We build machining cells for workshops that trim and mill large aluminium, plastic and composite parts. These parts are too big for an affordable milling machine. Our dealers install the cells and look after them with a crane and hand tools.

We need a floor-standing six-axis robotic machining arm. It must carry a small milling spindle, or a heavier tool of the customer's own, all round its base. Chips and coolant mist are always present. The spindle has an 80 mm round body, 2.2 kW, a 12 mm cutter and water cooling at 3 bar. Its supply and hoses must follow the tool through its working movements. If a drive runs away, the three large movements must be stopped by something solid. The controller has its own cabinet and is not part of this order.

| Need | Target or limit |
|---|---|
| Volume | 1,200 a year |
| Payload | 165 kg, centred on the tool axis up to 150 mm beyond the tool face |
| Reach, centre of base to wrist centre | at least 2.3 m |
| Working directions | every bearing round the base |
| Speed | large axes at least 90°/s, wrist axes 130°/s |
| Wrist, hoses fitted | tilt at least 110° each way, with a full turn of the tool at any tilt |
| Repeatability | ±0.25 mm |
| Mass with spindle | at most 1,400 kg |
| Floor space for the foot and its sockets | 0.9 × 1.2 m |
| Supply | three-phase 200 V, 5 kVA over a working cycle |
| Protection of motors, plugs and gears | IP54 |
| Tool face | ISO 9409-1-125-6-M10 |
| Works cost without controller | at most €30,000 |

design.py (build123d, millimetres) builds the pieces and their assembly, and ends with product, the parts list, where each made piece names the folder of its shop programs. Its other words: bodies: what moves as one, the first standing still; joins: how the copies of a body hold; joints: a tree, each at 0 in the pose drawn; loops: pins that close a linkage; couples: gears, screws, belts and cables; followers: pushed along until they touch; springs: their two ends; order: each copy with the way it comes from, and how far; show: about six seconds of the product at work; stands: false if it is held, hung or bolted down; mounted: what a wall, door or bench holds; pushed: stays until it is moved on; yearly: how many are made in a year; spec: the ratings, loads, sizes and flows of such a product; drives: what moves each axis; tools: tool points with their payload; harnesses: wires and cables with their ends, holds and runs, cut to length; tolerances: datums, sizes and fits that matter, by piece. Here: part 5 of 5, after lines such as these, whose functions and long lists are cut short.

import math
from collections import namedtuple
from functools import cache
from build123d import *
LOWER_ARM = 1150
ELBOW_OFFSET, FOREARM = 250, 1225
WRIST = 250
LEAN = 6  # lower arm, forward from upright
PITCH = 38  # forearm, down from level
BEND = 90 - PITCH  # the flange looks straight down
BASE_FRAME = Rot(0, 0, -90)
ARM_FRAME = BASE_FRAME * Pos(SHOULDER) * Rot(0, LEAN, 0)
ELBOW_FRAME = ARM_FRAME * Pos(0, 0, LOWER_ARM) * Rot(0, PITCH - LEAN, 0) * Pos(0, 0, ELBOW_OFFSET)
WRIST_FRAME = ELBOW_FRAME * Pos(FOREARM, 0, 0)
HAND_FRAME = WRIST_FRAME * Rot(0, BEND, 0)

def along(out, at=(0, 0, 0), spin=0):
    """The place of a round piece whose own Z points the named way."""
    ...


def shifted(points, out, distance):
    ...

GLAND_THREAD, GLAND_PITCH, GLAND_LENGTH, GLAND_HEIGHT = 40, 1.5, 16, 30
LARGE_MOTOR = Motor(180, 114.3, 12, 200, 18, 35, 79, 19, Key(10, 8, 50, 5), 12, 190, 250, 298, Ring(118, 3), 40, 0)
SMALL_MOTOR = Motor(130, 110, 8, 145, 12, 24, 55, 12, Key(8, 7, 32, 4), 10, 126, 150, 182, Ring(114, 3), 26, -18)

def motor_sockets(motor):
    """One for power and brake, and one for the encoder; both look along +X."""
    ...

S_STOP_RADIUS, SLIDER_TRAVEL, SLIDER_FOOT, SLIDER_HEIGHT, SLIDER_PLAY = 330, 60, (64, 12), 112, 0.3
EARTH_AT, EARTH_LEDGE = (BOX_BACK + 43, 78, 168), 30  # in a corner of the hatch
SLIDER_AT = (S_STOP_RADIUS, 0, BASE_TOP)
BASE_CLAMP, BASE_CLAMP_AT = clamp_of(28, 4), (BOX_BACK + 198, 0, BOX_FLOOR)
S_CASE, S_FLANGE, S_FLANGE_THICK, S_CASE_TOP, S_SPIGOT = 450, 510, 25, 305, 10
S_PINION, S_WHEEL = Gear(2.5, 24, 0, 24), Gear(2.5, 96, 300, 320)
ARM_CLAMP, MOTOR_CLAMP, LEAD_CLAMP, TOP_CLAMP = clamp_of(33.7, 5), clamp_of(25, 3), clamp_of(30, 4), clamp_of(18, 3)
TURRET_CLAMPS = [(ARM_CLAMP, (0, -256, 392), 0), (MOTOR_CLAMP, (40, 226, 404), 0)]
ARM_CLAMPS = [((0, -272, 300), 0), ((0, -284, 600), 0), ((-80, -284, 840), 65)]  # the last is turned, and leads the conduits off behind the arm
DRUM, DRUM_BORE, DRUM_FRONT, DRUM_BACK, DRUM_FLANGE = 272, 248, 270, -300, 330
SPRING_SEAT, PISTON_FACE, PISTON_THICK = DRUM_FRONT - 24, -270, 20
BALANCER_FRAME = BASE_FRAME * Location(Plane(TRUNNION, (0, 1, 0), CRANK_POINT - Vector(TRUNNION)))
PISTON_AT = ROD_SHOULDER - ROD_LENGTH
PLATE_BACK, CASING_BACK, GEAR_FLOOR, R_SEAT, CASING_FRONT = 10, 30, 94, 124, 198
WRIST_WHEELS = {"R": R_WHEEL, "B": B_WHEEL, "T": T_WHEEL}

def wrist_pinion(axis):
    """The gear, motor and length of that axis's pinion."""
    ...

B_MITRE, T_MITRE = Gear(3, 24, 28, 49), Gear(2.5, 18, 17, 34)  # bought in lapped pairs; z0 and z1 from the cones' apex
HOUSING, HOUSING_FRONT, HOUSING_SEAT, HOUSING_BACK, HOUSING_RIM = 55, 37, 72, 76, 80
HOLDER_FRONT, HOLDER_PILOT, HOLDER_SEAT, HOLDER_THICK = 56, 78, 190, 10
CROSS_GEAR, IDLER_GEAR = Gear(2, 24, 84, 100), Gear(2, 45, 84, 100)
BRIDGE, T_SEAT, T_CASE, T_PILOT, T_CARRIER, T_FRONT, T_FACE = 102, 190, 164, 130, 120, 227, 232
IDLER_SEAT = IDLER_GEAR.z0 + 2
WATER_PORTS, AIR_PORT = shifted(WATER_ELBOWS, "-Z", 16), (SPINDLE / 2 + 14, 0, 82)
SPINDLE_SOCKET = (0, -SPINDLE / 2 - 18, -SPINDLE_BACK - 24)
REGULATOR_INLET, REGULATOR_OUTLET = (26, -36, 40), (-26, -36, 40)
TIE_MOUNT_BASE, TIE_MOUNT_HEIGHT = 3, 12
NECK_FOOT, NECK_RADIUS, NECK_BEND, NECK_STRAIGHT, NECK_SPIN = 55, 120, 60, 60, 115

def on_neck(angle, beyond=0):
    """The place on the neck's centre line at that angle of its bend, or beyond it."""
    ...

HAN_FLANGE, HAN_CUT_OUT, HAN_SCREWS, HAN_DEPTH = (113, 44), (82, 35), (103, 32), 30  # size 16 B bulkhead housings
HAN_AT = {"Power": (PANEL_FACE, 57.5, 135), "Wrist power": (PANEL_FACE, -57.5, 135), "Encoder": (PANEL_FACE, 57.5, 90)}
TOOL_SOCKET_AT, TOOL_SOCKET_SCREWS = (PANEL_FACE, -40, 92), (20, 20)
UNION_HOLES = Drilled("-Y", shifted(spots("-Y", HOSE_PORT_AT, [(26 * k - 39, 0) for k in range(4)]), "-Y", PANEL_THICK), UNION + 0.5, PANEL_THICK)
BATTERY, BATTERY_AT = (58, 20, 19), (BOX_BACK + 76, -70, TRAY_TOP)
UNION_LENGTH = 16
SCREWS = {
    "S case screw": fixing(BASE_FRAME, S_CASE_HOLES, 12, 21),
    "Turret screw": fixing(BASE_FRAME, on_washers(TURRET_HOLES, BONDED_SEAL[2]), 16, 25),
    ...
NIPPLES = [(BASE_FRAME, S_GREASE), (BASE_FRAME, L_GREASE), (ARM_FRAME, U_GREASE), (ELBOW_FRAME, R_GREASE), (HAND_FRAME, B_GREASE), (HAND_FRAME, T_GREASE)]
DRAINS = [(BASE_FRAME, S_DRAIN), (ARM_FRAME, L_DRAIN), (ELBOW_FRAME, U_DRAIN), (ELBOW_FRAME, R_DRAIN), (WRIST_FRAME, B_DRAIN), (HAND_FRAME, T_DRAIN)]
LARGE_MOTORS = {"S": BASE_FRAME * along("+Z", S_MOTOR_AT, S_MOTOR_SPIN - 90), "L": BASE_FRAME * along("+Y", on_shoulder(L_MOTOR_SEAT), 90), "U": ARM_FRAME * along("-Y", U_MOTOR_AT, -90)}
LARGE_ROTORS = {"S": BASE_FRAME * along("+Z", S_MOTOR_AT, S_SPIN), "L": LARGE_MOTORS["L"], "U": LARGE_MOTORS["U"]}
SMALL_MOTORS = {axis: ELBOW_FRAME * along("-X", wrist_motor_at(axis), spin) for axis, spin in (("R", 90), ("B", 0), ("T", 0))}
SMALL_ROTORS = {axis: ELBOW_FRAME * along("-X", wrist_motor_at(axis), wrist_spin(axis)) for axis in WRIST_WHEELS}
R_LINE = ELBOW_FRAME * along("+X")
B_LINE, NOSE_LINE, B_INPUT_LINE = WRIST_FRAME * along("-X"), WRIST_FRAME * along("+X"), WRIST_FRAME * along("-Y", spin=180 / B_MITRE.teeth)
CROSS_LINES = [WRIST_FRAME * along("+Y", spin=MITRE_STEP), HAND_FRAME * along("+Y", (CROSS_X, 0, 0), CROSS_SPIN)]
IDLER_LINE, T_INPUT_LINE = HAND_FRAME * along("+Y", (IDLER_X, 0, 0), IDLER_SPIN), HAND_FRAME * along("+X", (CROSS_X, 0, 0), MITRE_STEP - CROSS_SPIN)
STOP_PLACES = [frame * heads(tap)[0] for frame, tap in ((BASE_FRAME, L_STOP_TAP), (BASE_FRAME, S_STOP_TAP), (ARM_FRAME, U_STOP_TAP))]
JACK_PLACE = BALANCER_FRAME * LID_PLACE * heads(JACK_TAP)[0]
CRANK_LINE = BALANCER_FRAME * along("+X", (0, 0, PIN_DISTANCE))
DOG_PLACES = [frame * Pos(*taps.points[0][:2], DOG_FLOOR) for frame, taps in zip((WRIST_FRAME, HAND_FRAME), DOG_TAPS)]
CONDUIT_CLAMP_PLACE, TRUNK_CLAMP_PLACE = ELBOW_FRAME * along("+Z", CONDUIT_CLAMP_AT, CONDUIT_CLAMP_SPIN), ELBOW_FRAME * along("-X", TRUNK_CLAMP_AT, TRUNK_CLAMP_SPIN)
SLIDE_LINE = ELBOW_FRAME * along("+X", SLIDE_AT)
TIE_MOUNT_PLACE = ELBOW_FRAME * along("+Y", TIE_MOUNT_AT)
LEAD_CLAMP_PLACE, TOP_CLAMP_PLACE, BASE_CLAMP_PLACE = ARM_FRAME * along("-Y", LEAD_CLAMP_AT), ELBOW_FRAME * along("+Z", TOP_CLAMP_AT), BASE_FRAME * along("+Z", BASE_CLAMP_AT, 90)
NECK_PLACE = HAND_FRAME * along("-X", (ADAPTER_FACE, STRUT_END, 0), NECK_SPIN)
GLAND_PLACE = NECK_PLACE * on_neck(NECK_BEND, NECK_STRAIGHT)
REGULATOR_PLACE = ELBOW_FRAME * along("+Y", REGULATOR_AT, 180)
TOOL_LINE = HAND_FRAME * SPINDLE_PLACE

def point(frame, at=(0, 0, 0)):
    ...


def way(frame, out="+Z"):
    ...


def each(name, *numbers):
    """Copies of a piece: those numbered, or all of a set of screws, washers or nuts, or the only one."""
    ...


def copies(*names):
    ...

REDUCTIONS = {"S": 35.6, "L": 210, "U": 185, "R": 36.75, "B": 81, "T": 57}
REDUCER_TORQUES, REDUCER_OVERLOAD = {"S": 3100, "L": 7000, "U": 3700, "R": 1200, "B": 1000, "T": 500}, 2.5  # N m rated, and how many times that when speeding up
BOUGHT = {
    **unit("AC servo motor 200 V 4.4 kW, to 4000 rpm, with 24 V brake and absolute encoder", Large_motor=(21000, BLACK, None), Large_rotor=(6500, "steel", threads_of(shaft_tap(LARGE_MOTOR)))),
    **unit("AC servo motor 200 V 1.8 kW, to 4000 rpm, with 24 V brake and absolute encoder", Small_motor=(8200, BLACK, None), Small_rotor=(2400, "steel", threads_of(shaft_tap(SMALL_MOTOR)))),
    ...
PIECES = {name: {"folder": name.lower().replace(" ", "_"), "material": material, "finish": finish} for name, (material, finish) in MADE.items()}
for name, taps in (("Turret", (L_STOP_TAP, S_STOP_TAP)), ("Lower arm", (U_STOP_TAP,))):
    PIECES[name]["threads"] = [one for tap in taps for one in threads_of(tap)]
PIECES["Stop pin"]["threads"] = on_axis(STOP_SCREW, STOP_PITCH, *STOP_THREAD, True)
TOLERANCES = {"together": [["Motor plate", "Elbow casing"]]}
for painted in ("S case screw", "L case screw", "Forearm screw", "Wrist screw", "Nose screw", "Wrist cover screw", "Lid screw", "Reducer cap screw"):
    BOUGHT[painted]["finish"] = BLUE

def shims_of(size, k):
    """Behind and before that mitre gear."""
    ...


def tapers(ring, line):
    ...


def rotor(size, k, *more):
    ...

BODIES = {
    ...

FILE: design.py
    "lower arm": copies("Lower arm", "L reducer carrier", "Arm screw", "Hub cover", "Hub cover screw", "Crank bush", "U reducer case", "U case O-ring", "U case screw", "Stop pin-3", "Stop pad-3",
                        "Large motor-3", "Large motor O-ring-3", "U motor screw", *each("Arm clamp", 1, 2, 3), "Arm clamp screw", "Lead clamp", "Lead clamp screw", "Grease nipple-3", "Drain plug-2"),
    "balancer": copies("Balancer drum", *each("Trunnion", 1, 2), "Rod guide", *each("Rod bush", 1, 2), "Outer spring", "Inner spring", "Balancer lid", "Lid screw", "Lid plug"),
    "balancer rod": copies("Balancer rod", "Balancer piston", "Piston nut", "Clevis", "Jam nut", "Clevis pin", "Clevis circlip"),
    "U rotor": rotor("Large", 3, "U input gear", "U pinion screw"),
    "elbow": copies("Elbow casing", "U reducer carrier", "Elbow washer", "Elbow screw", "Elbow cover", "Elbow cover screw", "Top clamp", "Top clamp screw", "R reducer carrier", "R carrier O-ring", "R carrier screw",
                    "Motor plate", "Motor plate O-ring", "Tail bearing outer", *each("Plate dowel", 1, 2), "Motor plate screw", "Stop post",
                    *each("Small motor", 1, 2, 3), *each("Small motor O-ring", 1, 2, 3), "Wrist motor screw", "Filter regulator", "Air coupling", "Regulator screw", "Grease nipple-4", "Drain plug-3",
                    "Guide bracket", "Bracket screw", "Guide bush", "Guide circlip", "Trunk clamp", "Trunk clamp screw", "Tie mount", "Tie mount screw"),
    "R centre gear": copies("R centre gear", *each("B bearing outer", 1, 2)),
    **{f"{axis} rotor": rotor("Small", k, f"{axis} pinion", f"Small washer-{k}", f"{axis} pinion screw") for k, axis in enumerate(WRIST_WHEELS, 1)},
    "forearm": copies("Forearm", "Conduit clamp", "Conduit clamp screw", "R reducer case", "R case O-ring", "Forearm washer", "Forearm screw", "Wrist dowel", "Wrist base", "Wrist washer", "Wrist screw", "Bearing holder", "Holder screw", *each("B bearing outer", 3, 4), *each("Gear housing", 1, 2), *tapers("cup", 1), *tapers("cup", 2),
                      "Wrist O-ring", "Holder circlip", "Holder O-ring", "Holder seal", *each("Drain plug", 4, 5), "Housing O-ring", "Set screw-1", "Nose cap", "Nose O-ring", "Nose screw", "Cheek bearing inner", "B reducer carrier", "B carrier O-ring", "B carrier screw"),
    "B shaft": copies("B gear shaft", "B drive tube", "B pinion shaft", "Shaft seal", "B bearing nut", *each("B bearing inner", 1, 2, 3, 4), *each("T bearing outer", 1, 2), "Large mitre gear-1", "Mitre key-1", "Large mitre circlip-1", *shims_of("Large", 1)),
    "B input": copies("B input shaft", "Large mitre gear-2", "Mitre key-2", "Large mitre circlip-2", *shims_of("Large", 2)),
    "T shaft": copies("T gear shaft", "T drive tube", "Nose shaft", "Nose nut", *each("T bearing inner", 1, 2), *tapers("cone", 1), "Small mitre gear-1", "Wrist key-1", "Small mitre circlip-1", *shims_of("Small", 1), "Tail bearing inner"),
    "hand": copies("Tilting body", "Cheek bearing outer", "Cheek seal", "Gear housing-3", *tapers("cup", 3), "Idler pin", "Idler bearing inner", "Idler pin circlip", "Set screw-2", "Wrist cover", "Wrist cover O-ring", "Wrist cover screw",
                   "B reducer case", "B case O-ring", "Reducer cap", "Reducer cap O-ring", "Reducer cap washer", "Reducer cap screw", "T reducer case", "T case O-ring", "T case screw", *each("Grease nipple", 5, 6)),
    **{f"cross shaft {k}": copies(f"Cross shaft-{k}", f"Cross gear-{k}", f"Cross nut-{k}", f"Small mitre gear-{k + 1}", f"Small mitre circlip-{k + 1}", *each("Wrist key", k + 1, k + 4), *tapers("cone", k + 1), *shims_of("Small", k + 1)) for k in (1, 2)},
    "idler": copies("Idler gear", "Idler bearing outer", "Idler gear circlip"),
    "T input": copies("T input shaft", "Small mitre gear-4", "Wrist key-4", "Small mitre circlip-4", *shims_of("Small", 4)),
    "flange": copies("Tool flange", "T reducer carrier", "Drain plug-6", "Flange screw", "Tool dowel", "Tool adapter", "Adapter screw", *each("Saddle dowel", 1, 2), "Spindle saddle", "Saddle screw", "Spindle clamp", "Spindle clamp screw", "Spindle body", "Spindle cap",
                     "Conduit strut", "Strut screw", "Swan neck", *each("Neck nut", 1, 2), "Conduit gland"),
    "spindle": copies("Spindle shaft", "Collet", "Collet nut", "Cutter")}

MITRE_SHAFTS = {"Large": ("B pinion shaft-1", "B input shaft-1"), "Small": ("Nose shaft-1", "Cross shaft-1", "Cross shaft-2", "T input shaft-1")}
PRESSED = [
    ("Cable tube-1", "Base-1"), ("Tube seal-1", "Turret-1"), *[(f"Stop pad-{k}", f"Stop pin-{k}") for k in (1, 2, 3)], ("Crank bush-1", "Lower arm-1"),
    ("Rod guide-1", "Balancer drum-1"), *[(copy, "Rod guide-1") for copy in each("Rod bush", 1, 2)], ("Tool dowel-1", "Tool flange-1"), ("Wrist dowel-1", "Forearm-1"), *[(copy, "Tool adapter-1") for copy in each("Saddle dowel", 1, 2)],
    ("Cheek seal-1", "Tilting body-1"), ("Holder seal-1", "Bearing holder-1"), ("Shaft seal-1", "B pinion shaft-1"),
    *[(f"Trunnion bush-{k}", f"Balancer stand-{k}") for k in (1, 2)], *[(copy, "Balancer drum-1") for copy in each("Trunnion", 1, 2)], *[(copy, "Elbow casing-1") for copy in each("Plate dowel", 1, 2)],
    *[(f"B bearing {ring}-{k}", seat) for ring, seats in (("inner", ["B gear shaft-1", "B pinion shaft-1"]), ("outer", ["R centre gear-1", "Bearing holder-1"])) for k, seat in enumerate(sorted(seats * 2, key=seats.index), 1)],
    *[(f"T bearing {ring}-{k}", seat) for ring, seat in (("inner", "T gear shaft-1"), ("outer", "B gear shaft-1")) for k in (1, 2)],
    *[(copy, f"Gear housing-{k}") for k in (1, 2, 3) for copy in tapers("cup", k)], *[(copy, shaft) for k, shaft in enumerate(("Nose shaft-1", "Cross shaft-1", "Cross shaft-2"), 1) for copy in tapers("cone", k)],
    ("Gear housing-1", "Wrist base-1"), ("Gear housing-2", "Wrist base-1"), ("Gear housing-3", "Tilting body-1"), ("Cheek bearing inner-1", "Gear housing-2"), ("Cheek bearing outer-1", "Tilting body-1"),
    ("Idler pin-1", "Tilting body-1"), ("Idler bearing inner-1", "Idler pin-1"), ("Idler bearing outer-1", "Idler gear-1"), ("Tail bearing inner-1", "T gear shaft-1"),
    *[(f"{size} mitre gear-{k}", shaft) for size, shafts in MITRE_SHAFTS.items() for k, shaft in enumerate(shafts, 1)]]
CLIPPED = [("Clevis circlip-1", "Clevis pin-1"), ("Holder circlip-1", "Bearing holder-1"), ("Idler pin circlip-1", "Idler pin-1"), ("Idler gear circlip-1", "Idler gear-1"), ("Guide circlip-1", "Guide bush-1"),
           *[(f"{size} mitre circlip-{k}", shaft) for size, shafts in MITRE_SHAFTS.items() for k, shaft in enumerate(shafts, 1)]]
JOINS = [*[[*two, "press"] for two in PRESSED], *[[*two, "snap"] for two in CLIPPED], ["Spindle body-1", "Spindle clamp-1", "clamp"],
         ["Cutter-1", "Collet-1", "press"]]  # the nut draws the slotted collet into its taper, which clamps the cutter


def hinge(name, on, moves, line, span=None):
    return {"name": name, "type": "hinge", "on": on, "moves": moves, "at": point(line), "axis": way(line), **({"range": span} if span else {})}


def gear_hinge(body, on, line, z=0):
    return hinge(body, on, body, line * Pos(0, 0, z))


def meshes(follows, drive, ratio, follower, driver, **more):
    return {"follows": follows, "drive": drive, "ratio": ratio, "between": copies(follower, driver), **more}


SPUR = {"S": S_WHEEL.teeth / S_PINION.teeth, "L": 1, "U": 1, **{axis: wheel.teeth / wrist_pinion(axis)[0].teeth for axis, wheel in WRIST_WHEELS.items()}}

JOINTS = [
    hinge("S", "base", "turret", BASE_FRAME * Pos(0, 0, S_CASE_TOP), [-180, 180]),
    hinge("L", "turret", "lower arm", ARM_FRAME * along("+Y"), [-60 - LEAN, 76 - LEAN]),
    hinge("U", "lower arm", "elbow", ARM_FRAME * along("+Y", (0, -100, LOWER_ARM)), [-170 - PITCH + LEAN, 80 - PITCH + LEAN]),
    hinge("R", "elbow", "forearm", R_LINE * Pos(0, 0, 170), [-360, 360]),
    hinge("B", "forearm", "hand", WRIST_FRAME * along("+Y"), [-130 - BEND, 130 - BEND]),
    hinge("T", "hand", "flange", HAND_FRAME * along("+X", (T_FRONT, 0, 0)), [-360, 360]),
    hinge("spindle", "flange", "spindle", TOOL_LINE),
    {"name": "stop dog", "type": "slide", "on": "base", "moves": "stop dog", "at": point(BASE_FRAME, SLIDER_AT), "axis": way(BASE_FRAME, "+Y"), "range": [-SLIDER_TRAVEL, SLIDER_TRAVEL]},
    hinge("balancer swing", "turret", "balancer", BALANCER_FRAME * along("+X")),
    # The arm's lug leads the rod through 225, and the springs from 516 down to 291 long.
    {"name": "balancer stroke", "type": "slide", "on": "balancer", "moves": "balancer rod", "at": point(BALANCER_FRAME, (0, 0, DRUM_FRONT)), "axis": way(BALANCER_FRAME)},
    gear_hinge("S centre gear", "turret", BASE_FRAME, S_WHEEL.z0), gear_hinge("R centre gear", "elbow", R_LINE, R_SEAT),
    *[gear_hinge(f"{axis} rotor", on, LARGE_ROTORS[axis]) for axis, on in (("S", "turret"), ("L", "turret"), ("U", "lower arm"))],
    *[gear_hinge(f"{axis} rotor", "elbow", line * Rot(180, 0, 0)) for axis, line in SMALL_ROTORS.items()],
    gear_hinge("B shaft", "forearm", R_LINE, FOREARM - HOLDER_FRONT), gear_hinge("B input", "forearm", B_INPUT_LINE, B_MITRE.z1), gear_hinge("T shaft", "forearm", NOSE_LINE, HOUSING_FRONT),
    *[gear_hinge(f"cross shaft {k}", on, line, HOUSING_FRONT) for k, on, line in zip((1, 2), ("forearm", "hand"), CROSS_LINES)], gear_hinge("idler", "hand", IDLER_LINE, IDLER_SEAT), gear_hinge("T input", "hand", T_INPUT_LINE, T_MITRE.z1)]
COUPLES = [
    meshes("S centre gear", "S", -REDUCTIONS["S"], "S centre gear", "S reducer carrier", unit=True), meshes("S rotor", "S centre gear", -SPUR["S"], "Large pinion-1", "S centre gear"),
    meshes("L rotor", "L", REDUCTIONS["L"], "L input gear", "L reducer carrier", unit=True),
    meshes("U rotor", "U", -REDUCTIONS["U"], "U input gear", "U reducer carrier", unit=True),
    meshes("R centre gear", "R", -REDUCTIONS["R"], "R centre gear", "R reducer case", unit=True), meshes("R rotor", "R centre gear", -SPUR["R"], "R pinion", "R centre gear"),
    meshes("B input", "B", REDUCTIONS["B"], "B input shaft", "B reducer case", unit=True), meshes("B shaft", "B input", 1, "Large mitre gear-1", "Large mitre gear-2"), meshes("B rotor", "B shaft", -SPUR["B"], "B pinion", "B gear shaft"),
    meshes("T input", "T", REDUCTIONS["T"], "T input shaft", "T reducer carrier", unit=True), meshes("cross shaft 2", "T input", -1, "Small mitre gear-3", "Small mitre gear-4"),
    meshes("idler", "cross shaft 2", -CROSS_GEAR.teeth / IDLER_GEAR.teeth, "Idler gear", "Cross gear-2"), meshes("cross shaft 1", "idler", -IDLER_GEAR.teeth / CROSS_GEAR.teeth, "Cross gear-1", "Idler gear"),
    meshes("T shaft", "cross shaft 1", -1, "Small mitre gear-1", "Small mitre gear-2"), meshes("T rotor", "T shaft", -SPUR["T"], "T pinion", "T gear shaft")]


def drive(axis, size, k, speed, efficiency, coupled=None):
    rated, peak = {"Large": (28.4, 71), "Small": (11.5, 28.7)}[size]  # N m at the motor
    gain, most = REDUCTIONS[axis] * SPUR[axis] * efficiency, REDUCER_TORQUES[axis]
    return {"joint": axis, "by": [f"{size} motor-{k}", f"{size} rotor-{k}"], "rated": min(round(rated * gain, -1), most), "peak": min(round(peak * gain, -1), REDUCER_OVERLOAD * most), "speed": speed, "brake": True,
            **({"with": coupled} if coupled else {})}


# Each is rated by its motor or its reducer, whichever gives less. T turns with R as well as with B
DRIVES = [drive("S", "Large", 1, 110, 0.85), drive("L", "Large", 2, 110, 0.85), drive("U", "Large", 3, 110, 0.85), drive("R", "Small", 1, 175, 0.8), drive("B", "Small", 2, 150, 0.8, "R"), drive("T", "Small", 3, 240, 0.75, "B"),
          {"joint": "spindle", "by": ["Spindle body-1", "Spindle shaft-1"], "rated": 0.87, "peak": 1.3, "speed": 144000, "brake": False}]


def put(frame, out, travel, *names):
    return {"put": copies(*names), "from": way(frame, out), "travel": travel}


def start(*names):
    return {"put": copies(*names)}


def screw_in(name, *numbers):
    frame, holes, _, length = SCREWS[name]
    return put(frame, holes.out, length + holes.sink + 2, *each(name, *numbers))


def group(name, steps, frame, out, travel):
    return [{"group": name, "steps": steps}, {"put": [f"@{name}"], "from": way(frame, out), "travel": travel}]


def motor_steps(axis, size, k, line, pinion, *washer):
    """A motor gets its O-ring, key and pinion on the bench, and goes on as one."""
    steps = [start(f"{size} motor-{k}", f"{size} rotor-{k}"), put(line, "-Z", 90, f"{size} motor O-ring-{k}"), put(line, "+X", 12, f"{size} key-{k}"), put(line, "-Z", 90, pinion),
             *[put(line, "-Z", 10, copy) for copy in washer], screw_in(f"{axis} pinion screw")]
    return group(f"{axis} motor", steps, line, "+Z", {"L": 160, "U": 230}.get(axis, 106))


def rings(name, inner, outer, k):
    return f"{name} {inner}-{k}", f"{name} {outer}-{k}"


def mitre_steps(size, k, line, key, travel):
    """The shims behind a mitre gear, its key, the gear, the shims before it, and its circlip."""
    behind, before = shims_of(size, k)
    return [put(line, "-Z", travel, behind), put(line, "+X", 4, key), *[put(line, "-Z", travel, copy) for copy in (f"{size} mitre gear-{k}", before, f"{size} mitre circlip-{k}")]]


def cartridge_steps(k, line, shaft, travel=45):
    """A shaft in two taper roller bearings in their housing; its mitre gear goes on last, so that an anvil reaches each ring."""
    return [start(shaft), put(line, "+Z", 80, *rings("Taper bearing", "cone", "cup", 2 * k - 1)), put(line, "+Z", 80, f"Gear housing-{k}"), put(line, "+Z", 60, *rings("Taper bearing", "cone", "cup", 2 * k)),
            *mitre_steps("Small", k, line, f"Wrist key-{k}", travel)]


def spur_steps(k):
    line = CROSS_LINES[k - 1]
    return [put(line, "+X", 10, f"Wrist key-{k + 4}"), put(line, "+Z", 40, f"Cross gear-{k}"), put(line, "+Z", 15, f"Cross nut-{k}")]


def nipple_step(k):
    return put(NIPPLES[k - 1][0], NIPPLES[k - 1][1].out, 12, f"Grease nipple-{k}")


def drain_step(k):
    return put(DRAINS[k - 1][0], DRAINS[k - 1][1].out, 12, f"Drain plug-{k}")


def stop_steps(k):
    return [put(STOP_PLACES[k - 1], "+Z", 40, f"Stop pin-{k}"), put(STOP_PLACES[k - 1], "+Z", 60, f"Stop pad-{k}")]


WRIST_STEPS = [
    start("Wrist base"), put(WRIST_FRAME, "-X", 15, "Wrist O-ring"), drain_step(5),
    *group("B pinion", [start("B pinion shaft"), put(B_LINE, "-Z", 10, "Shaft seal"), put(B_LINE, "+Z", 100, *rings("B bearing", "inner", "outer", 3)), put(B_LINE, "+Z", 90, *rings("B bearing", "inner", "outer", 4)), put(B_LINE, "+Z", 80, "B bearing nut"),
                        *group("holder", [start("Bearing holder"), put(B_LINE, "-Z", 60, "Holder seal"), put(B_LINE, "-Z", 135, "Holder O-ring")], B_LINE, "+Z", 110), put(B_LINE, "-Z", 35, "Holder circlip"), *mitre_steps("Large", 1, B_LINE, "Mitre key-1", 30)],
           B_LINE, "+Z", 250), screw_in("Holder screw"),
    *group("nose", [*cartridge_steps(1, NOSE_LINE, "Nose shaft", 250), put(NOSE_LINE, "+Z", 15, "Nose nut")], NOSE_LINE, "+Z", 290), put(NOSE_LINE, "+Z", 20, "Nose O-ring"), put(NOSE_LINE, "+Z", 30, "Nose cap"), screw_in("Nose screw"),
    put(HAND_FRAME, "+X", 260, "Tilting body"),
    *group("first cross shaft", [*cartridge_steps(2, CROSS_LINES[0], "Cross shaft-1"), put(CROSS_LINES[0], "-Z", 70, "Cheek bearing inner", "Cheek bearing outer"), put(CROSS_LINES[0], "-Z", 50, "Housing O-ring"), *spur_steps(1)], HAND_FRAME, "+Y", 110),
    put(HAND_FRAME, "+Y", 45, "Cheek seal"),
    *group("second cross shaft", [*cartridge_steps(3, CROSS_LINES[1], "Cross shaft-2"), *spur_steps(2)], HAND_FRAME, "+Y", 110), *[put(place, "+Z", 45, f"Set screw-{k}") for k, place in enumerate(DOG_PLACES, 1)],
    put(HAND_FRAME, "+Y", 50, "Idler pin"), *group("idler", [start("Idler gear"), put(HAND_FRAME, "+Y", 20, "Idler bearing inner", "Idler bearing outer"), put(HAND_FRAME, "+Y", 10, "Idler gear circlip")], HAND_FRAME, "+Y", 45),
    put(HAND_FRAME, "+Y", 30, "Idler pin circlip"), *group("wrist cover", [start("Wrist cover"), put(HAND_FRAME, "-Y", 10, "Wrist cover O-ring")], HAND_FRAME, "+Y", 30), screw_in("Wrist cover screw"),
    put(WRIST_FRAME, "-Y", 50, "B carrier O-ring"),
    *group("B reducer", [start("B reducer case", "B reducer carrier", "B input shaft"), put(HAND_FRAME, "+Y", 70, "B case O-ring"), put(HAND_FRAME, "-Y", 30, "Reducer cap O-ring"),
                         *mitre_steps("Large", 2, B_INPUT_LINE, "Mitre key-2", 30)], HAND_FRAME, "-Y", 90),
    screw_in("B carrier screw"), put(HAND_FRAME, "-Y", 60, "Reducer cap"), put(HAND_FRAME, "-Y", 10, "Reducer cap washer"), screw_in("Reducer cap screw"),
    *group("T reducer", [start("T reducer case", "T reducer carrier", "T input shaft"), put(HAND_FRAME, "-X", 50, "T case O-ring"), drain_step(6), *mitre_steps("Small", 4, T_INPUT_LINE, "Wrist key-4", 30)], HAND_FRAME, "+X", 60),
    screw_in("T case screw"), put(HAND_FRAME, "+X", 20, "Tool flange"), screw_in("Flange screw"), nipple_step(5), nipple_step(6)]
BALANCER_STEPS = [
    start("Balancer drum"), *group("rod guide", [start("Rod guide"), put(BALANCER_FRAME, "-Z", 35, "Rod bush-1"), put(BALANCER_FRAME, "+Z", 35, "Rod bush-2")], BALANCER_FRAME, "+Z", 310),
    put(BALANCER_FRAME, "+X", 30, "Trunnion-1"), put(BALANCER_FRAME, "-X", 30, "Trunnion-2"),
    put(BALANCER_FRAME, "-Z", 560, "Outer spring"), put(BALANCER_FRAME, "-Z", 560, "Inner spring"),
    *group("piston", [start("Balancer rod"), put(BALANCER_FRAME, "-Z", 60, "Balancer piston"), put(BALANCER_FRAME, "-Z", 35, "Piston nut")], BALANCER_FRAME, "-Z", 650),
    put(BALANCER_FRAME, "-Z", 40, "Balancer lid"), screw_in("Lid screw"), put(BALANCER_FRAME, "+Z", 55, "Jam nut"), put(BALANCER_FRAME, "+Z", 50, "Clevis"),
    *[step for k, out in ((1, "+Y"), (2, "-Y")) for step in group(f"stand {k}", [start(f"Balancer stand-{k}"), put(BASE_FRAME, out, 45, f"Trunnion bush-{k}")], BASE_FRAME, out, 45)]]
PANEL_STEPS = [
    start("Connector plate"), put(BASE_FRAME, "-X", 30, *[f"{name} socket" for name in (*HAN_AT, "Tool")]), screw_in("Socket screw"), screw_in("Tool socket screw"),
    *group("tray", [start("Board tray"), put(BASE_FRAME, "+Z", 20, *each("Board spacer", 1, 2, 3, 4), "Battery pack"), put(BASE_FRAME, "+Z", 20, "Encoder board"), screw_in("Board screw"), screw_in("Battery screw")], BASE_FRAME, "+X", 40),
    screw_in("Tray screw"), put(BASE_FRAME, "+X", 12, "Tray nut")]
CLAMP_SCREWS = [f"{name} clamp screw" for name in ("Base", "Turret", "Motor", "Arm", "Lead", "Trunk", "Conduit", "Top")]
ORDER = [
    start("Base"), drain_step(1), put(BASE_FRAME, "+Z", 20, "Stop dog"), put(BASE_FRAME, "+Z", 110, "Dog cover"), screw_in("Dog cover screw"), *group("cable tube", [start("Cable tube"), put(BASE_FRAME, "-Z", 15, "Cable tube O-ring")], BASE_FRAME, "+Z", 50),
    *group("S reducer", [start("S reducer case", "S reducer carrier", "S centre gear"), put(BASE_FRAME, "-Z", 20, "S case O-ring"), put(BASE_FRAME, "+Z", 10, "S carrier O-ring")], BASE_FRAME, "+Z", 200), screw_in("S case screw"),
    *group("turret", [start("Turret"), put(BASE_FRAME, "-Z", 30, "Tube seal"), *stop_steps(2)], BASE_FRAME, "+Z", 70), put(BASE_FRAME, "+Z", 10, "Bonded seal"), screw_in("Turret screw"), nipple_step(1),
    *motor_steps("S", "Large", 1, LARGE_ROTORS["S"], "Large pinion-1", "Large washer-1"), screw_in("S motor screw"),
    *group("L reducer", [start("L reducer case", "L reducer carrier"), put(BASE_FRAME, "+Y", 40, "L case O-ring"), drain_step(2)], BASE_FRAME, "-Y", 40), screw_in("L case screw"),
    nipple_step(2), *motor_steps("L", "Large", 2, LARGE_ROTORS["L"], "L input gear"), screw_in("L motor screw"), *stop_steps(1),
    *group("lower arm", [start("Lower arm"), put(ARM_FRAME, "+Y", 35, "Crank bush")], ARM_FRAME, "-Y", 100), screw_in("Arm screw"), put(ARM_FRAME, "-Y", 20, "Hub cover"), screw_in("Hub cover screw"),
    *group("balancer", BALANCER_STEPS, BASE_FRAME, "+Z", 120), screw_in("Stand screw"),
    put(CRANK_LINE, "-Z", 75, "Clevis pin"), put(CRANK_LINE, "+Z", 10, "Clevis circlip"), put(JACK_PLACE, "+Z", 15, "Lid plug"),
    *group("U reducer", [start("U reducer case", "U reducer carrier"), put(ARM_FRAME, "-Y", 20, "U case O-ring"), drain_step(3)], ARM_FRAME, "+Y", 40), screw_in("U case screw"),
    nipple_step(3), *motor_steps("U", "Large", 3, LARGE_ROTORS["U"], "U input gear"), screw_in("U motor screw"), *stop_steps(3),
    put(ELBOW_FRAME, "+Y", 110, "Elbow casing"), put(ELBOW_FRAME, "+Y", 140, "Elbow washer"), screw_in("Elbow screw"), put(ELBOW_FRAME, "+Y", 20, "Elbow cover"), screw_in("Elbow cover screw"),
    *group("R reducer", [start("R reducer case", "R reducer carrier", "R centre gear"), put(ELBOW_FRAME, "+X", 15, "R case O-ring"), put(ELBOW_FRAME, "-X", 60, "R carrier O-ring"), drain_step(4)], ELBOW_FRAME, "+X", 140), screw_in("R carrier screw"),
    *group("B gear", [start("B gear shaft"), put(R_LINE, "+Z", 80, *rings("B bearing", "inner", "outer", 1)), put(R_LINE, "+Z", 70, *rings("B bearing", "inner", "outer", 2))], R_LINE, "-Z", 130),
    *group("T gear", [start("T gear shaft"), put(R_LINE, "+Z", 70, *rings("T bearing", "inner", "outer", 1)), put(R_LINE, "+Z", 60, *rings("T bearing", "inner", "outer", 2)),
                      put(R_LINE, "-Z", 12, *rings("Tail bearing", "inner", "outer", 1))], R_LINE, "-Z", 100),
    put(ELBOW_FRAME, "-X", 20, *each("Plate dowel", 1, 2)), *group("motor plate", [start("Motor plate"), put(ELBOW_FRAME, "+X", 10, "Motor plate O-ring")], ELBOW_FRAME, "-X", 25), screw_in("Motor plate screw"), nipple_step(4),
    *[step for k, axis in enumerate(WRIST_WHEELS, 1) for step in (*motor_steps(axis, "Small", k, SMALL_ROTORS[axis], f"{axis} pinion", f"Small washer-{k}"), screw_in("Wrist motor screw", *range(4 * k - 3, 4 * k + 1)))], put(ELBOW_FRAME, "-X", 20, "Stop post"),
    put(ELBOW_FRAME, "+X", 20, "Forearm"), put(ELBOW_FRAME, "+X", 10, "Forearm washer"), screw_in("Forearm screw"), put(ELBOW_FRAME, "+X", 15, "Wrist dowel"),
    # The forearm points straight up while the tubes and the wrist go on, so that the tubes stand in line; the T spline enters first, and then the B spline.
    put(ELBOW_FRAME, "+X", 900, "T drive tube"), put(ELBOW_FRAME, "+X", 960, "B drive tube"), *group("wrist", WRIST_STEPS, ELBOW_FRAME, "+X", 290),
    *[{"put": each(name, *numbers), "path": [[50 * v for v in way(ELBOW_FRAME, "+X")], [120 * v for v in way(ELBOW_FRAME, out)]]} for name in ("Wrist washer", "Wrist screw") for out, numbers in (("+Z", range(1, 7)), ("-Z", range(7, 13)))],
    put(HAND_FRAME, "+X", 20, "Tool dowel"), put(HAND_FRAME, "+X", 25, "Tool adapter"), screw_in("Adapter screw"), put(HAND_FRAME, "+X", 15, *each("Saddle dowel", 1, 2)), put(HAND_FRAME, "+X", 20, "Spindle saddle"), screw_in("Saddle screw"),
    *group("strut", [start("Swan neck"), put(GLAND_PLACE, "+Z", 20, "Conduit gland"), put(NECK_PLACE, "-Z", 35, "Neck nut-1"), put(NECK_PLACE, "-Z", 25, "Conduit strut"), put(NECK_PLACE, "-Z", 15, "Neck nut-2")], HAND_FRAME, "+X", 20),
    screw_in("Strut screw"),
    *group("spindle", [start("Spindle body", "Spindle cap", "Spindle shaft"), put(TOOL_LINE, "+Z", 30, "Collet"), put(TOOL_LINE, "+Z", 20, "Collet nut"), put(TOOL_LINE, "+Z", 45, "Cutter")], HAND_FRAME, "+X", 60),
    put(HAND_FRAME, "+X", 50, "Spindle clamp"), screw_in("Spindle clamp screw"),
    *group("guide", [start("Guide bracket"), put(SLIDE_LINE, "+Z", 25, "Guide bush"), put(SLIDE_LINE, "-Z", 15, "Guide circlip")], ELBOW_FRAME, "-Y", 20), screw_in("Bracket screw"),
    put(ELBOW_FRAME, "+Y", 20, "Tie mount"), screw_in("Tie mount screw"),
    *group("regulator", [start("Filter regulator"), put(REGULATOR_PLACE, "-X", 15, "Air coupling")], ELBOW_FRAME, "+Y", 20), screw_in("Regulator screw"),
    # The harness is laid into the open clamps, which are then screwed shut; the plates in the base go on last.
    put(BASE_FRAME, "+Z", 160, "Base clamp"), put(BASE_FRAME, "+Z", 20, "Turret clamp", "Motor clamp"), put(ARM_FRAME, "-Y", 20, *each("Arm clamp", 1, 2, 3), "Lead clamp"),
    put(BASE_FRAME, "-X", 10, "Plate gasket"), put(ELBOW_FRAME, "-X", 20, "Trunk clamp"), put(ELBOW_FRAME, "+Z", 20, "Conduit clamp", "Top clamp"), *[screw_in(name) for name in CLAMP_SCREWS],
    *group("union plate", [start("Union plate"), put(BASE_FRAME, "-Y", 30, *each("Bulkhead union", 1, 2, 3, 4)), put(BASE_FRAME, "+Y", 20, *each("Union nut", 1, 2, 3, 4))], BASE_FRAME, "-Y", 30), screw_in("Union plate screw"),
    *group("connector plate", PANEL_STEPS, BASE_FRAME, "-X", 140), screw_in("Plate screw"),
    put(BASE_FRAME, "+Z", 20, "Earth washer"), screw_in("Earth screw"), put(BASE_FRAME, "+Z", 10, "Hatch gasket"), put(BASE_FRAME, "+Z", 10, "Hatch cover"), screw_in("Hatch screw")]

# ---------------------------------------------------------------- wiring
# The controller stands in a cabinet of its own, with the six amplifiers, the brake outputs, the contactors and the stop circuit, which cuts the motors' power and lets the brakes fall.
# Motor rail: three-phase 200 V from each amplifier. S, L and U come by the power socket on 10 mm2 (34 A at most for their rated torque, 84 A for seconds); R, B and T by the wrist power socket on 4 mm2 (17 A, 42 A for seconds).
# Brake rail: 24 V, 1 A a brake, by the small contacts of the wrist power socket, on two more wires to each motor's plug.
# Encoder rail: 5 V, 0.8 A, by the encoder socket and the board's fuse; each encoder also gets 3.3 V or more from the battery, and sends its data back on a screened pair. The screens meet on the board, whose spacers earth them.
# Spindle rail: three-phase 200 V, 8 A from the inverter, with the thermistor's pair, by the tool socket.
# Earth: each motor, and so its link, has a contact and a wire of its own; the power socket's frame earths the plate, and by one wire the base; the spindle's earth comes by the tool socket.
# Wires pass the joints loose in slit conduits, which twist with them, as fine-stranded single cores that bear 740 degrees a metre or more. S twists them by 180 degrees over the 300 mm that they lie along its axis; they cross L and U in loops.
# Hoses: cooling water to and from the spindle and its sealing air, all three set in the cabinet, and service air through the regulator on the elbow to its coupling.
MOTORS = {axis: (f"{size} motor-{k}", place, motor) for size, places, motor in (("Large", LARGE_MOTORS, LARGE_MOTOR), ("Small", SMALL_MOTORS, SMALL_MOTOR)) for k, (axis, place) in enumerate(places.items(), 1)}
HOSES = {"water in": "yellow", "water out": "green", "sealing air": "blue", "service air": "white"}


def end(on, by, frame, at, out, **more):
    return {"on": on, "by": by, "at": point(frame, at), "out": way(frame, out), **more}


def inlet(name, by, beside=0, **more):
    """The back of a socket in the connector plate."""
    x, y, z = shifted((HAN_AT[name],), "+X", HAN_DEPTH - 12)[0] if name in HAN_AT else shifted((TOOL_SOCKET_AT,), "+X", 14)[0]
    return end("Connector plate-1", by, BASE_FRAME, (x, y + beside, z), "+X", drawn=f"{name} socket-1", row=way(BASE_FRAME, "+Y"), fitted_in_place=True, keyed="by coding pins", **more)


def hold(by, place, at=(0, 0, 0), out="+Z"):
    return {**({"by": by} if by else {}), "at": point(place, at), "along": way(place, out)}


def clamped(name, clamp, place, k=1):
    return {**hold(f"{name} clamp-{k}", place, (0, 0, clamp.height / 2), "+Y"), "after": f"{name} clamp screw-{2 * k}"}


def led(frame, *points):
    return [point(frame, at) for at in points]


def covered(cover, *via):
    return {"via": list(via), "cover": cover}


def core(net, source, goal, size, colour, amps):
    return [net, source, goal, f"{size:g} mm2 PTFE flex {colour}", amps]


def motor_wires(name, source, first, size, amps, pair, pair_source, pair_first):
    """Three phases, the earth, and the pair for the brake or the thermistor."""
    phases = [(f"{name}_{phase}", colour, amps) for phase, colour in (("U", "red"), ("V", "white"), ("W", "black"))] + [("PE", "green-yellow", 0)]
    return [*[core(net, f"{source}.{first + k}", f"{name} power.{k + 1}", size, colour, load) for k, (net, colour, load) in enumerate(phases)],
            *[core(f"{name}_{net}", f"{pair_source}.{pair_first + k}", f"{name} power.{k + 5}", 0.5, colour, load) for k, (net, colour, load) in enumerate(pair)]]


def encoder_wires(axis):
    wires = [("+5V", "red", 0.13), ("GND", "black", 0.13), ("BAT", "orange", 0.001), ("GND", "brown", 0.001)]
    return [core(net, f"{axis} board.{k}", f"{axis} encoder.{k}", 0.25, colour, load) for k, (net, colour, load) in enumerate(wires, 1)]


def data_pair(axis):
    cores = [(f"{axis}_PS", "blue", 0.02), (f"{axis}_PSN", "white", 0.02), ("SHIELD", "bare", 0)]
    return {"kind": "3x0.14 screened PTFE robot cable, a twisted pair and its drain wire", "d": 2.7, "from": f"{axis} board", "to": f"{axis} encoder", "cores": [[net, str(k), str(k), colour, load] for k, (net, colour, load) in enumerate(cores, 5)]}


# The wrist motors have angled plugs: those of B and T point down the casing's near side, and those of R lie under their motor and point back.
ANGLED = {name: way(ELBOW_FRAME, out) for name, out in (("B power", (0.5, 0, -1)), ("B encoder", (-0.5, 0, -1)), ("T power", (0, 0, -1)), ("T encoder", (0, 0, -1)), ("R power", (-1, 0.2, 0)), ("R encoder", (-1, 0.2, 0)))}


def motor_plug(name, copy, plug, place, socket):
    return end(copy, plug, place, socket.at, "+X", keyed="by the lead's length", **({"exit": ANGLED[name]} if name in ANGLED else {}))


def plugs_of(motor):
    return zip(("power", "encoder"), ("M40 6" if motor is LARGE_MOTOR else "M23 6", "M17 8"), motor_sockets(motor))


def through_neck(x, y):
    """A way down the swan neck, beside its centre line."""
    return [point(NECK_PLACE * on_neck(angle, beyond), (x, y, 0)) for angle, beyond in ((NECK_BEND, 0), (NECK_BEND / 2, 0), (0, 0), (0, -NECK_FOOT - 5))]


# The spindle's conduit stands in a loop behind the elbow, slides through the guide, lies along the forearm, and falls to the neck in an S.
CONDUIT_RISE = [(-140, -330, -570), (-350, -330, -470), (-400, -300, -260), (-200, -260, -60), (130, -212, 8), (250, -212, 8), (480, -160, 70), (700, -70, 120)]
CONDUIT_FALL = [(870, -50, 180), (810, 30, 90), (680, 140, -80), (680, 100, -280), (840, -70, -390), (1020, -130, -340), (1110, -10, -230)]
BRAKE_PAIR, THERMISTOR_PAIR = [("BRAKE", "yellow", 1), ("BRAKE_0V", "blue", 1)], [("PTC", "yellow", 0.01), ("PTC_0V", "blue", 0.01)]
RATED_AMPS = {"S": 30.3, "L": 33.6, "U": 27.8, "R": 16.8, "B": 13.2, "T": 13.9}  # at each drive's rated torque
ARM_HARNESS = {
    "name": "Arm", "after": "Top clamp-1",
    "ends": {
        "power": inlet("Power", "heavy-duty 12", amps=40, mm2=10), "wrist power": inlet("Wrist power", "heavy-duty 12", 10, amps=40, mm2=6), "brakes": inlet("Wrist power", "heavy-duty 12", -28, amps=10, mm2=2.5), "tool": inlet("Tool", "M23 6"),
        **{f"{axis} board": {"board": "Encoder board-1", "ref": f"J{k}", "keyed": "by coloured housings", "after": "Plate screw-1"} for k, axis in enumerate(MOTORS, 1)},
        **{f"{axis} {what}": motor_plug(f"{axis} {what}", copy, plug, place, socket) for axis, (copy, place, motor) in MOTORS.items() for what, plug, socket in plugs_of(motor)},
        **{f"{hose} union": end(f"Bulkhead union-{k}", "fitting", BASE_FRAME, at, "+Y") for k, (hose, at) in enumerate(zip(HOSES, shifted(UNION_HOLES.points, "+Y", UNION_LENGTH)), 1)},
        **{hose: end("Spindle body-1", "fitting", TOOL_LINE, at, out) for hose, at, out in zip(HOSES, (*WATER_PORTS, AIR_PORT), ("-Z", "-Z", "+X"))},
        "service air": end("Filter regulator-1", "fitting", REGULATOR_PLACE, REGULATOR_INLET, "+X"), "spindle power": end("Spindle cap-1", "M17 6", TOOL_LINE, SPINDLE_SOCKET, "-Y", exit=way(TOOL_LINE, "-Z"))},
    "holds": {
        "base": clamped("Base", BASE_CLAMP, BASE_CLAMP_PLACE),
        "turret": clamped("Turret", ARM_CLAMP, BASE_FRAME * along("+Z", *TURRET_CLAMPS[0][1:])), "motors": clamped("Motor", MOTOR_CLAMP, BASE_FRAME * along("+Z", *TURRET_CLAMPS[1][1:])),
        **{f"arm {k}": clamped("Arm", ARM_CLAMP, ARM_FRAME * along("-Y", *where), k) for k, where in enumerate(ARM_CLAMPS, 1)},
        "hoses": hold(None, BASE_FRAME, (0, -238, 72), "+Y"), "head": clamped("Lead", LEAD_CLAMP, LEAD_CLAMP_PLACE), "trunk": clamped("Trunk", LEAD_CLAMP, TRUNK_CLAMP_PLACE), "top": clamped("Top", TOP_CLAMP, TOP_CLAMP_PLACE),
        "hub": {"tie": "Tie mount-1", **hold(None, TIE_MOUNT_PLACE, (0, 0, TIE_MOUNT_HEIGHT + 9), "+Y")},
        "forearm": clamped("Conduit", ARM_CLAMP, CONDUIT_CLAMP_PLACE), "neck": hold("Conduit gland-1", GLAND_PLACE, (0, 0, GLAND_HEIGHT / 2))},
    "runs": [
        *[covered("ties", name, length, "base") for name, length in (("power", 228), ("wrist power", 220), ("brakes", 235), ("tool", 210))],
        *[covered("sleeve", f"{axis} board", length, "base") for axis, length in zip(MOTORS, (150, 170, 140, 165, 135, 150))],
        # Two branches and the sleeve with the four hoses rise through the tube, and twist in it.
        covered("conduit 23", "base", 930, *led(BASE_FRAME, (-110, -12, 52), (-12, -20, 115), (-12, -20, 220), (-12, -20, 410), (-5, -110, 475)), "turret"),
        covered("conduit 19", "base", 910, *led(BASE_FRAME, (-110, 16, 52), (0, 26, 115), (0, 26, 220), (0, 26, 410), (30, 112, 475)), "motors"),
        *[[f"{hose} union", length, "hoses"] for hose, length in zip(HOSES, (80, 67, 67, 80))],
        covered("sleeve", "hoses", 850, *led(BASE_FRAME, (12, -140, 66), (26, -60, 85), (30, -12, 150), (30, -12, 240), (30, -12, 410), (30, -110, 485)), "turret"),
        *[covered("grey sleeve", "motors", length, *led(BASE_FRAME, *points), name) for name, length, points in (
            ("S power", 330, [(40, 325, 425), (70, 365, 485), (60, 315, 538)]), ("S encoder", 465, [(70, 345, 490), (60, 300, 640)]), ("L power", 400, [(110, 325, 400), (235, 295, 375)]), ("L encoder", 420, [(110, 365, 415), (240, 380, 425)]))],
        covered("conduit 29", "turret", 840, *led(BASE_FRAME, (50, -385, 430), (210, -410, 500), (300, -330, 720)), "arm 1"),
        covered("conduit 29", "arm 1", 304, "arm 2"), covered("conduit 29", "arm 2", 278, "arm 3"),
        covered("sleeve", "arm 2", 370, *led(ARM_FRAME, (30, -345, 720), (10, -372, 850)), "U power"), covered("sleeve", "arm 2", 470, *led(ARM_FRAME, (-30, -385, 760), (-10, -475, 900)), "U encoder"),
        covered("conduit 26", "arm 3", 345, "head"),
        # The leads to the wrist motors cross the U axis in an arch over its motor, pass over the casing, and hang down its near side.
        covered("conduit 26", "head", 835, *led(ELBOW_FRAME, (-170, -310, -200), (-80, -360, -100), (60, -400, -50), (170, -370, 10)), "trunk"),
        covered("sleeve", "trunk", 312, *led(ELBOW_FRAME, (150, -205, 100), (105, -110, 152)), "top"),
        covered("sleeve", "top", 550, *led(ELBOW_FRAME, (62, 45, 166), (5, 82, 160), (-25, 122, 122), (-30, 146, 40), (-42, 148, -160)), "hub"),
        ["top", 640, *led(ELBOW_FRAME, (70, 120, 175), (30, 230, 90), (0, 260, -30), (10, 215, -125)), "service air"],
        *[covered("sleeve", source, length, *led(ELBOW_FRAME, *points), name) for source, name, length, points in (
            ("hub", "B power", 658, [(-40, 180, -340), (-10, 250, -320), (-10, 235, -200), (-30, 200, -70)]), ("hub", "B encoder", 698, [(-70, 170, -335), (-130, 215, -310), (-190, 200, -190), (-205, 175, -60)]),
            ("hub", "T power", 448, [(-45, 175, -335), (-50, 240, -320), (-80, 215, -220)]), ("hub", "T encoder", 438, [(-70, 160, -330), (-120, 195, -315), (-150, 170, -220)]),
            ("hub", "R power", 640, [(-75, 160, -330), (-160, 170, -310), (-240, 110, -190), (-245, 10, -70)]), ("hub", "R encoder", 670, [(-85, 155, -325), (-180, 160, -295), (-275, 100, -170), (-285, 10, -50)]))],
        covered("conduit 29", "arm 3", 2170, *led(ELBOW_FRAME, *CONDUIT_RISE), "forearm"), covered("conduit 29", "forearm", 1530, *led(ELBOW_FRAME, *CONDUIT_FALL), "neck"),
        covered("sleeve", "neck", 460, *through_neck(-6, -6), *led(HAND_FRAME, (345, 260, -40)), "spindle power"),
        *[["neck", length, *through_neck(*beside), *led(HAND_FRAME, *points), hose] for hose, length, beside, points in zip(HOSES, (585, 585, 770), ((-6, 6), (6, 6), (6, -6)), (
            [(380, 240, 9), (415, 130, 9)], [(380, 240, -9), (415, 130, -9)], [(400, 268, -6), (462, 150, -30), (455, -20, -10)]))]],
    "wires": [
        *[wire for k, axis in enumerate(MOTORS) for wire in motor_wires(axis, *(("power", 4 * k + 1, 10) if axis in LARGE_MOTORS else ("wrist power", 4 * k - 11, 4)), RATED_AMPS[axis], BRAKE_PAIR, "brakes", 2 * k + 1)],
        *motor_wires("spindle", "tool", 1, 1.5, 8, THERMISTOR_PAIR, "tool", 5), *[wire for axis in MOTORS for wire in encoder_wires(axis)]],
    "cables": [*[data_pair(axis) for axis in MOTORS], *[{"kind": f"{colour} PU hose 6x4", "d": 6, "from": f"{hose} union", "to": hose} for hose, colour in HOSES.items()]]}
SOCKET_NETS = ["VIN", "GND", *[f"{axis}_{line}" for axis in MOTORS for line in ("PS", "PSN")], "VIN", "GND", "SHIELD", "SHIELD"]
HARNESSES = [
    ARM_HARNESS,
    {"name": "Earth", "after": "Earth screw-1", "runs": [["frame", 90, "base"]], "wires": [core("PE", "frame.1", "base.1", 10, "green-yellow", 0)],
     "ends": {"frame": end("Power socket-1", "screw", BASE_FRAME * Pos(HAN_AT["Power"]), (HAN_DEPTH - 12, 34, 0), "+X", mm2=10), "base": end("Earth screw-1", "ring M6", BASE_FRAME, EARTH_AT, "+X", row=way(BASE_FRAME))}},
    {"name": "Encoder inlet", "after": "Earth screw-1", "ends": {"socket": inlet("Encoder", "heavy-duty 32", amps=16), "board": {"board": "Encoder board-1", "ref": "J7"}},
     "runs": [covered("twisted", "socket", 70, "board")],
     "wires": [[net, f"socket.{k}", f"board.{k}", "AWG24 " + {"VIN": "red", "GND": "black", "SHIELD": "grey"}.get(net, "white" if net[-1] == "N" else "blue"), 0.4 if net in ("VIN", "GND") else 0.02] for k, net in enumerate(SOCKET_NETS, 1)]},
    {"name": "Battery", "after": "Earth screw-1", "ends": {"cell": end("Battery pack-1", "lead", BASE_FRAME * Pos(BATTERY_AT), (BATTERY[0] / 2, 0, 12), "+X"), "board": {"board": "Encoder board-1", "ref": "J8"}},
     "runs": [["cell", 70, "board"]], "wires": [["CELL1", "cell.1", "board.1", "AWG26 red", 0.01], ["GND", "cell.2", "board.2", "AWG26 black", 0.01]]}]
UNION_MOUTHS = shifted(UNION_HOLES.points, "-Y", 11)

product = {
    "name": "Six-axis machining arm, 165 kg payload", "yearly": 1200, "pieces": {**PIECES, **BOUGHT}, "bodies": BODIES, "joins": JOINS, "joints": JOINTS, "couples": COUPLES, "drives": DRIVES,
    "followers": [{"joint": "stop dog", "between": ["Stop dog-1", "Stop pad-2"], "pushed": True}],
    "loops": [{"between": ["balancer rod", "lower arm"], "at": point(CRANK_LINE), "axis": way(CRANK_LINE)}],
    "springs": [{"copy": copy, "from": ["balancer rod", point(BALANCER_FRAME, (0, 0, PISTON_AT))], "to": ["balancer", point(BALANCER_FRAME, (0, 0, SPRING_SEAT))]} for copy in copies("Outer spring", "Inner spring")],
    "tools": [{"on": "Tool flange-1", "at": point(HAND_FRAME, (WRIST, 0, 0)), "payload_kg": 165}],
    "harnesses": HARNESSES, "order": ORDER, "tolerances": TOLERANCES, "stands": False, "mounted": ["Base-1"],
    "show": [{"move": {"L": -14, "U": -16, "B": 30, "spindle": 720}, "seconds": 1}, {"move": {"S": 40, "L": 16, "U": -46, "T": 40, "spindle": 1440}, "seconds": 1.2},
             {"move": {"S": -35, "T": -35, "spindle": 2880}, "seconds": 1.5, "steady": True}, {"move": {"L": -20, "U": -30, "B": -105, "spindle": 3600}, "seconds": 1},
             {"move": {"S": -10, "R": 60, "spindle": 4320}, "seconds": 0.7}, {"move": {"S": 0, "R": 0, "T": -35, "spindle": 5040}, "seconds": 0.7}, {"move": {"L": -8, "U": -10, "B": 0, "spindle": 5760}, "seconds": 0.7},
             {"move": {"L": 0, "U": 0, "T": 0, "spindle": 6480}, "seconds": 0.6}],
    "spec": {
        "grams": 1115000,
        "volts": 200, "watts": 5000,
        "ip": 54,  # of motors, plugs and gear rooms; the base is open toward the floor, so that what falls down the cable tube drains away
        "mates": [["Tool flange-1", "PCD 125"]], "loads": [{"on": "Tool flange-1", "newtons": 1620}],
        # The water runs in its two hoses and in the spindle's own jacket, and wets nothing else
        "flows": [{"of": "water", "bar": 3, "in": point(BASE_FRAME, UNION_MOUTHS[0]), "out": point(BASE_FRAME, UNION_MOUTHS[1]), "bore": 4}]}}
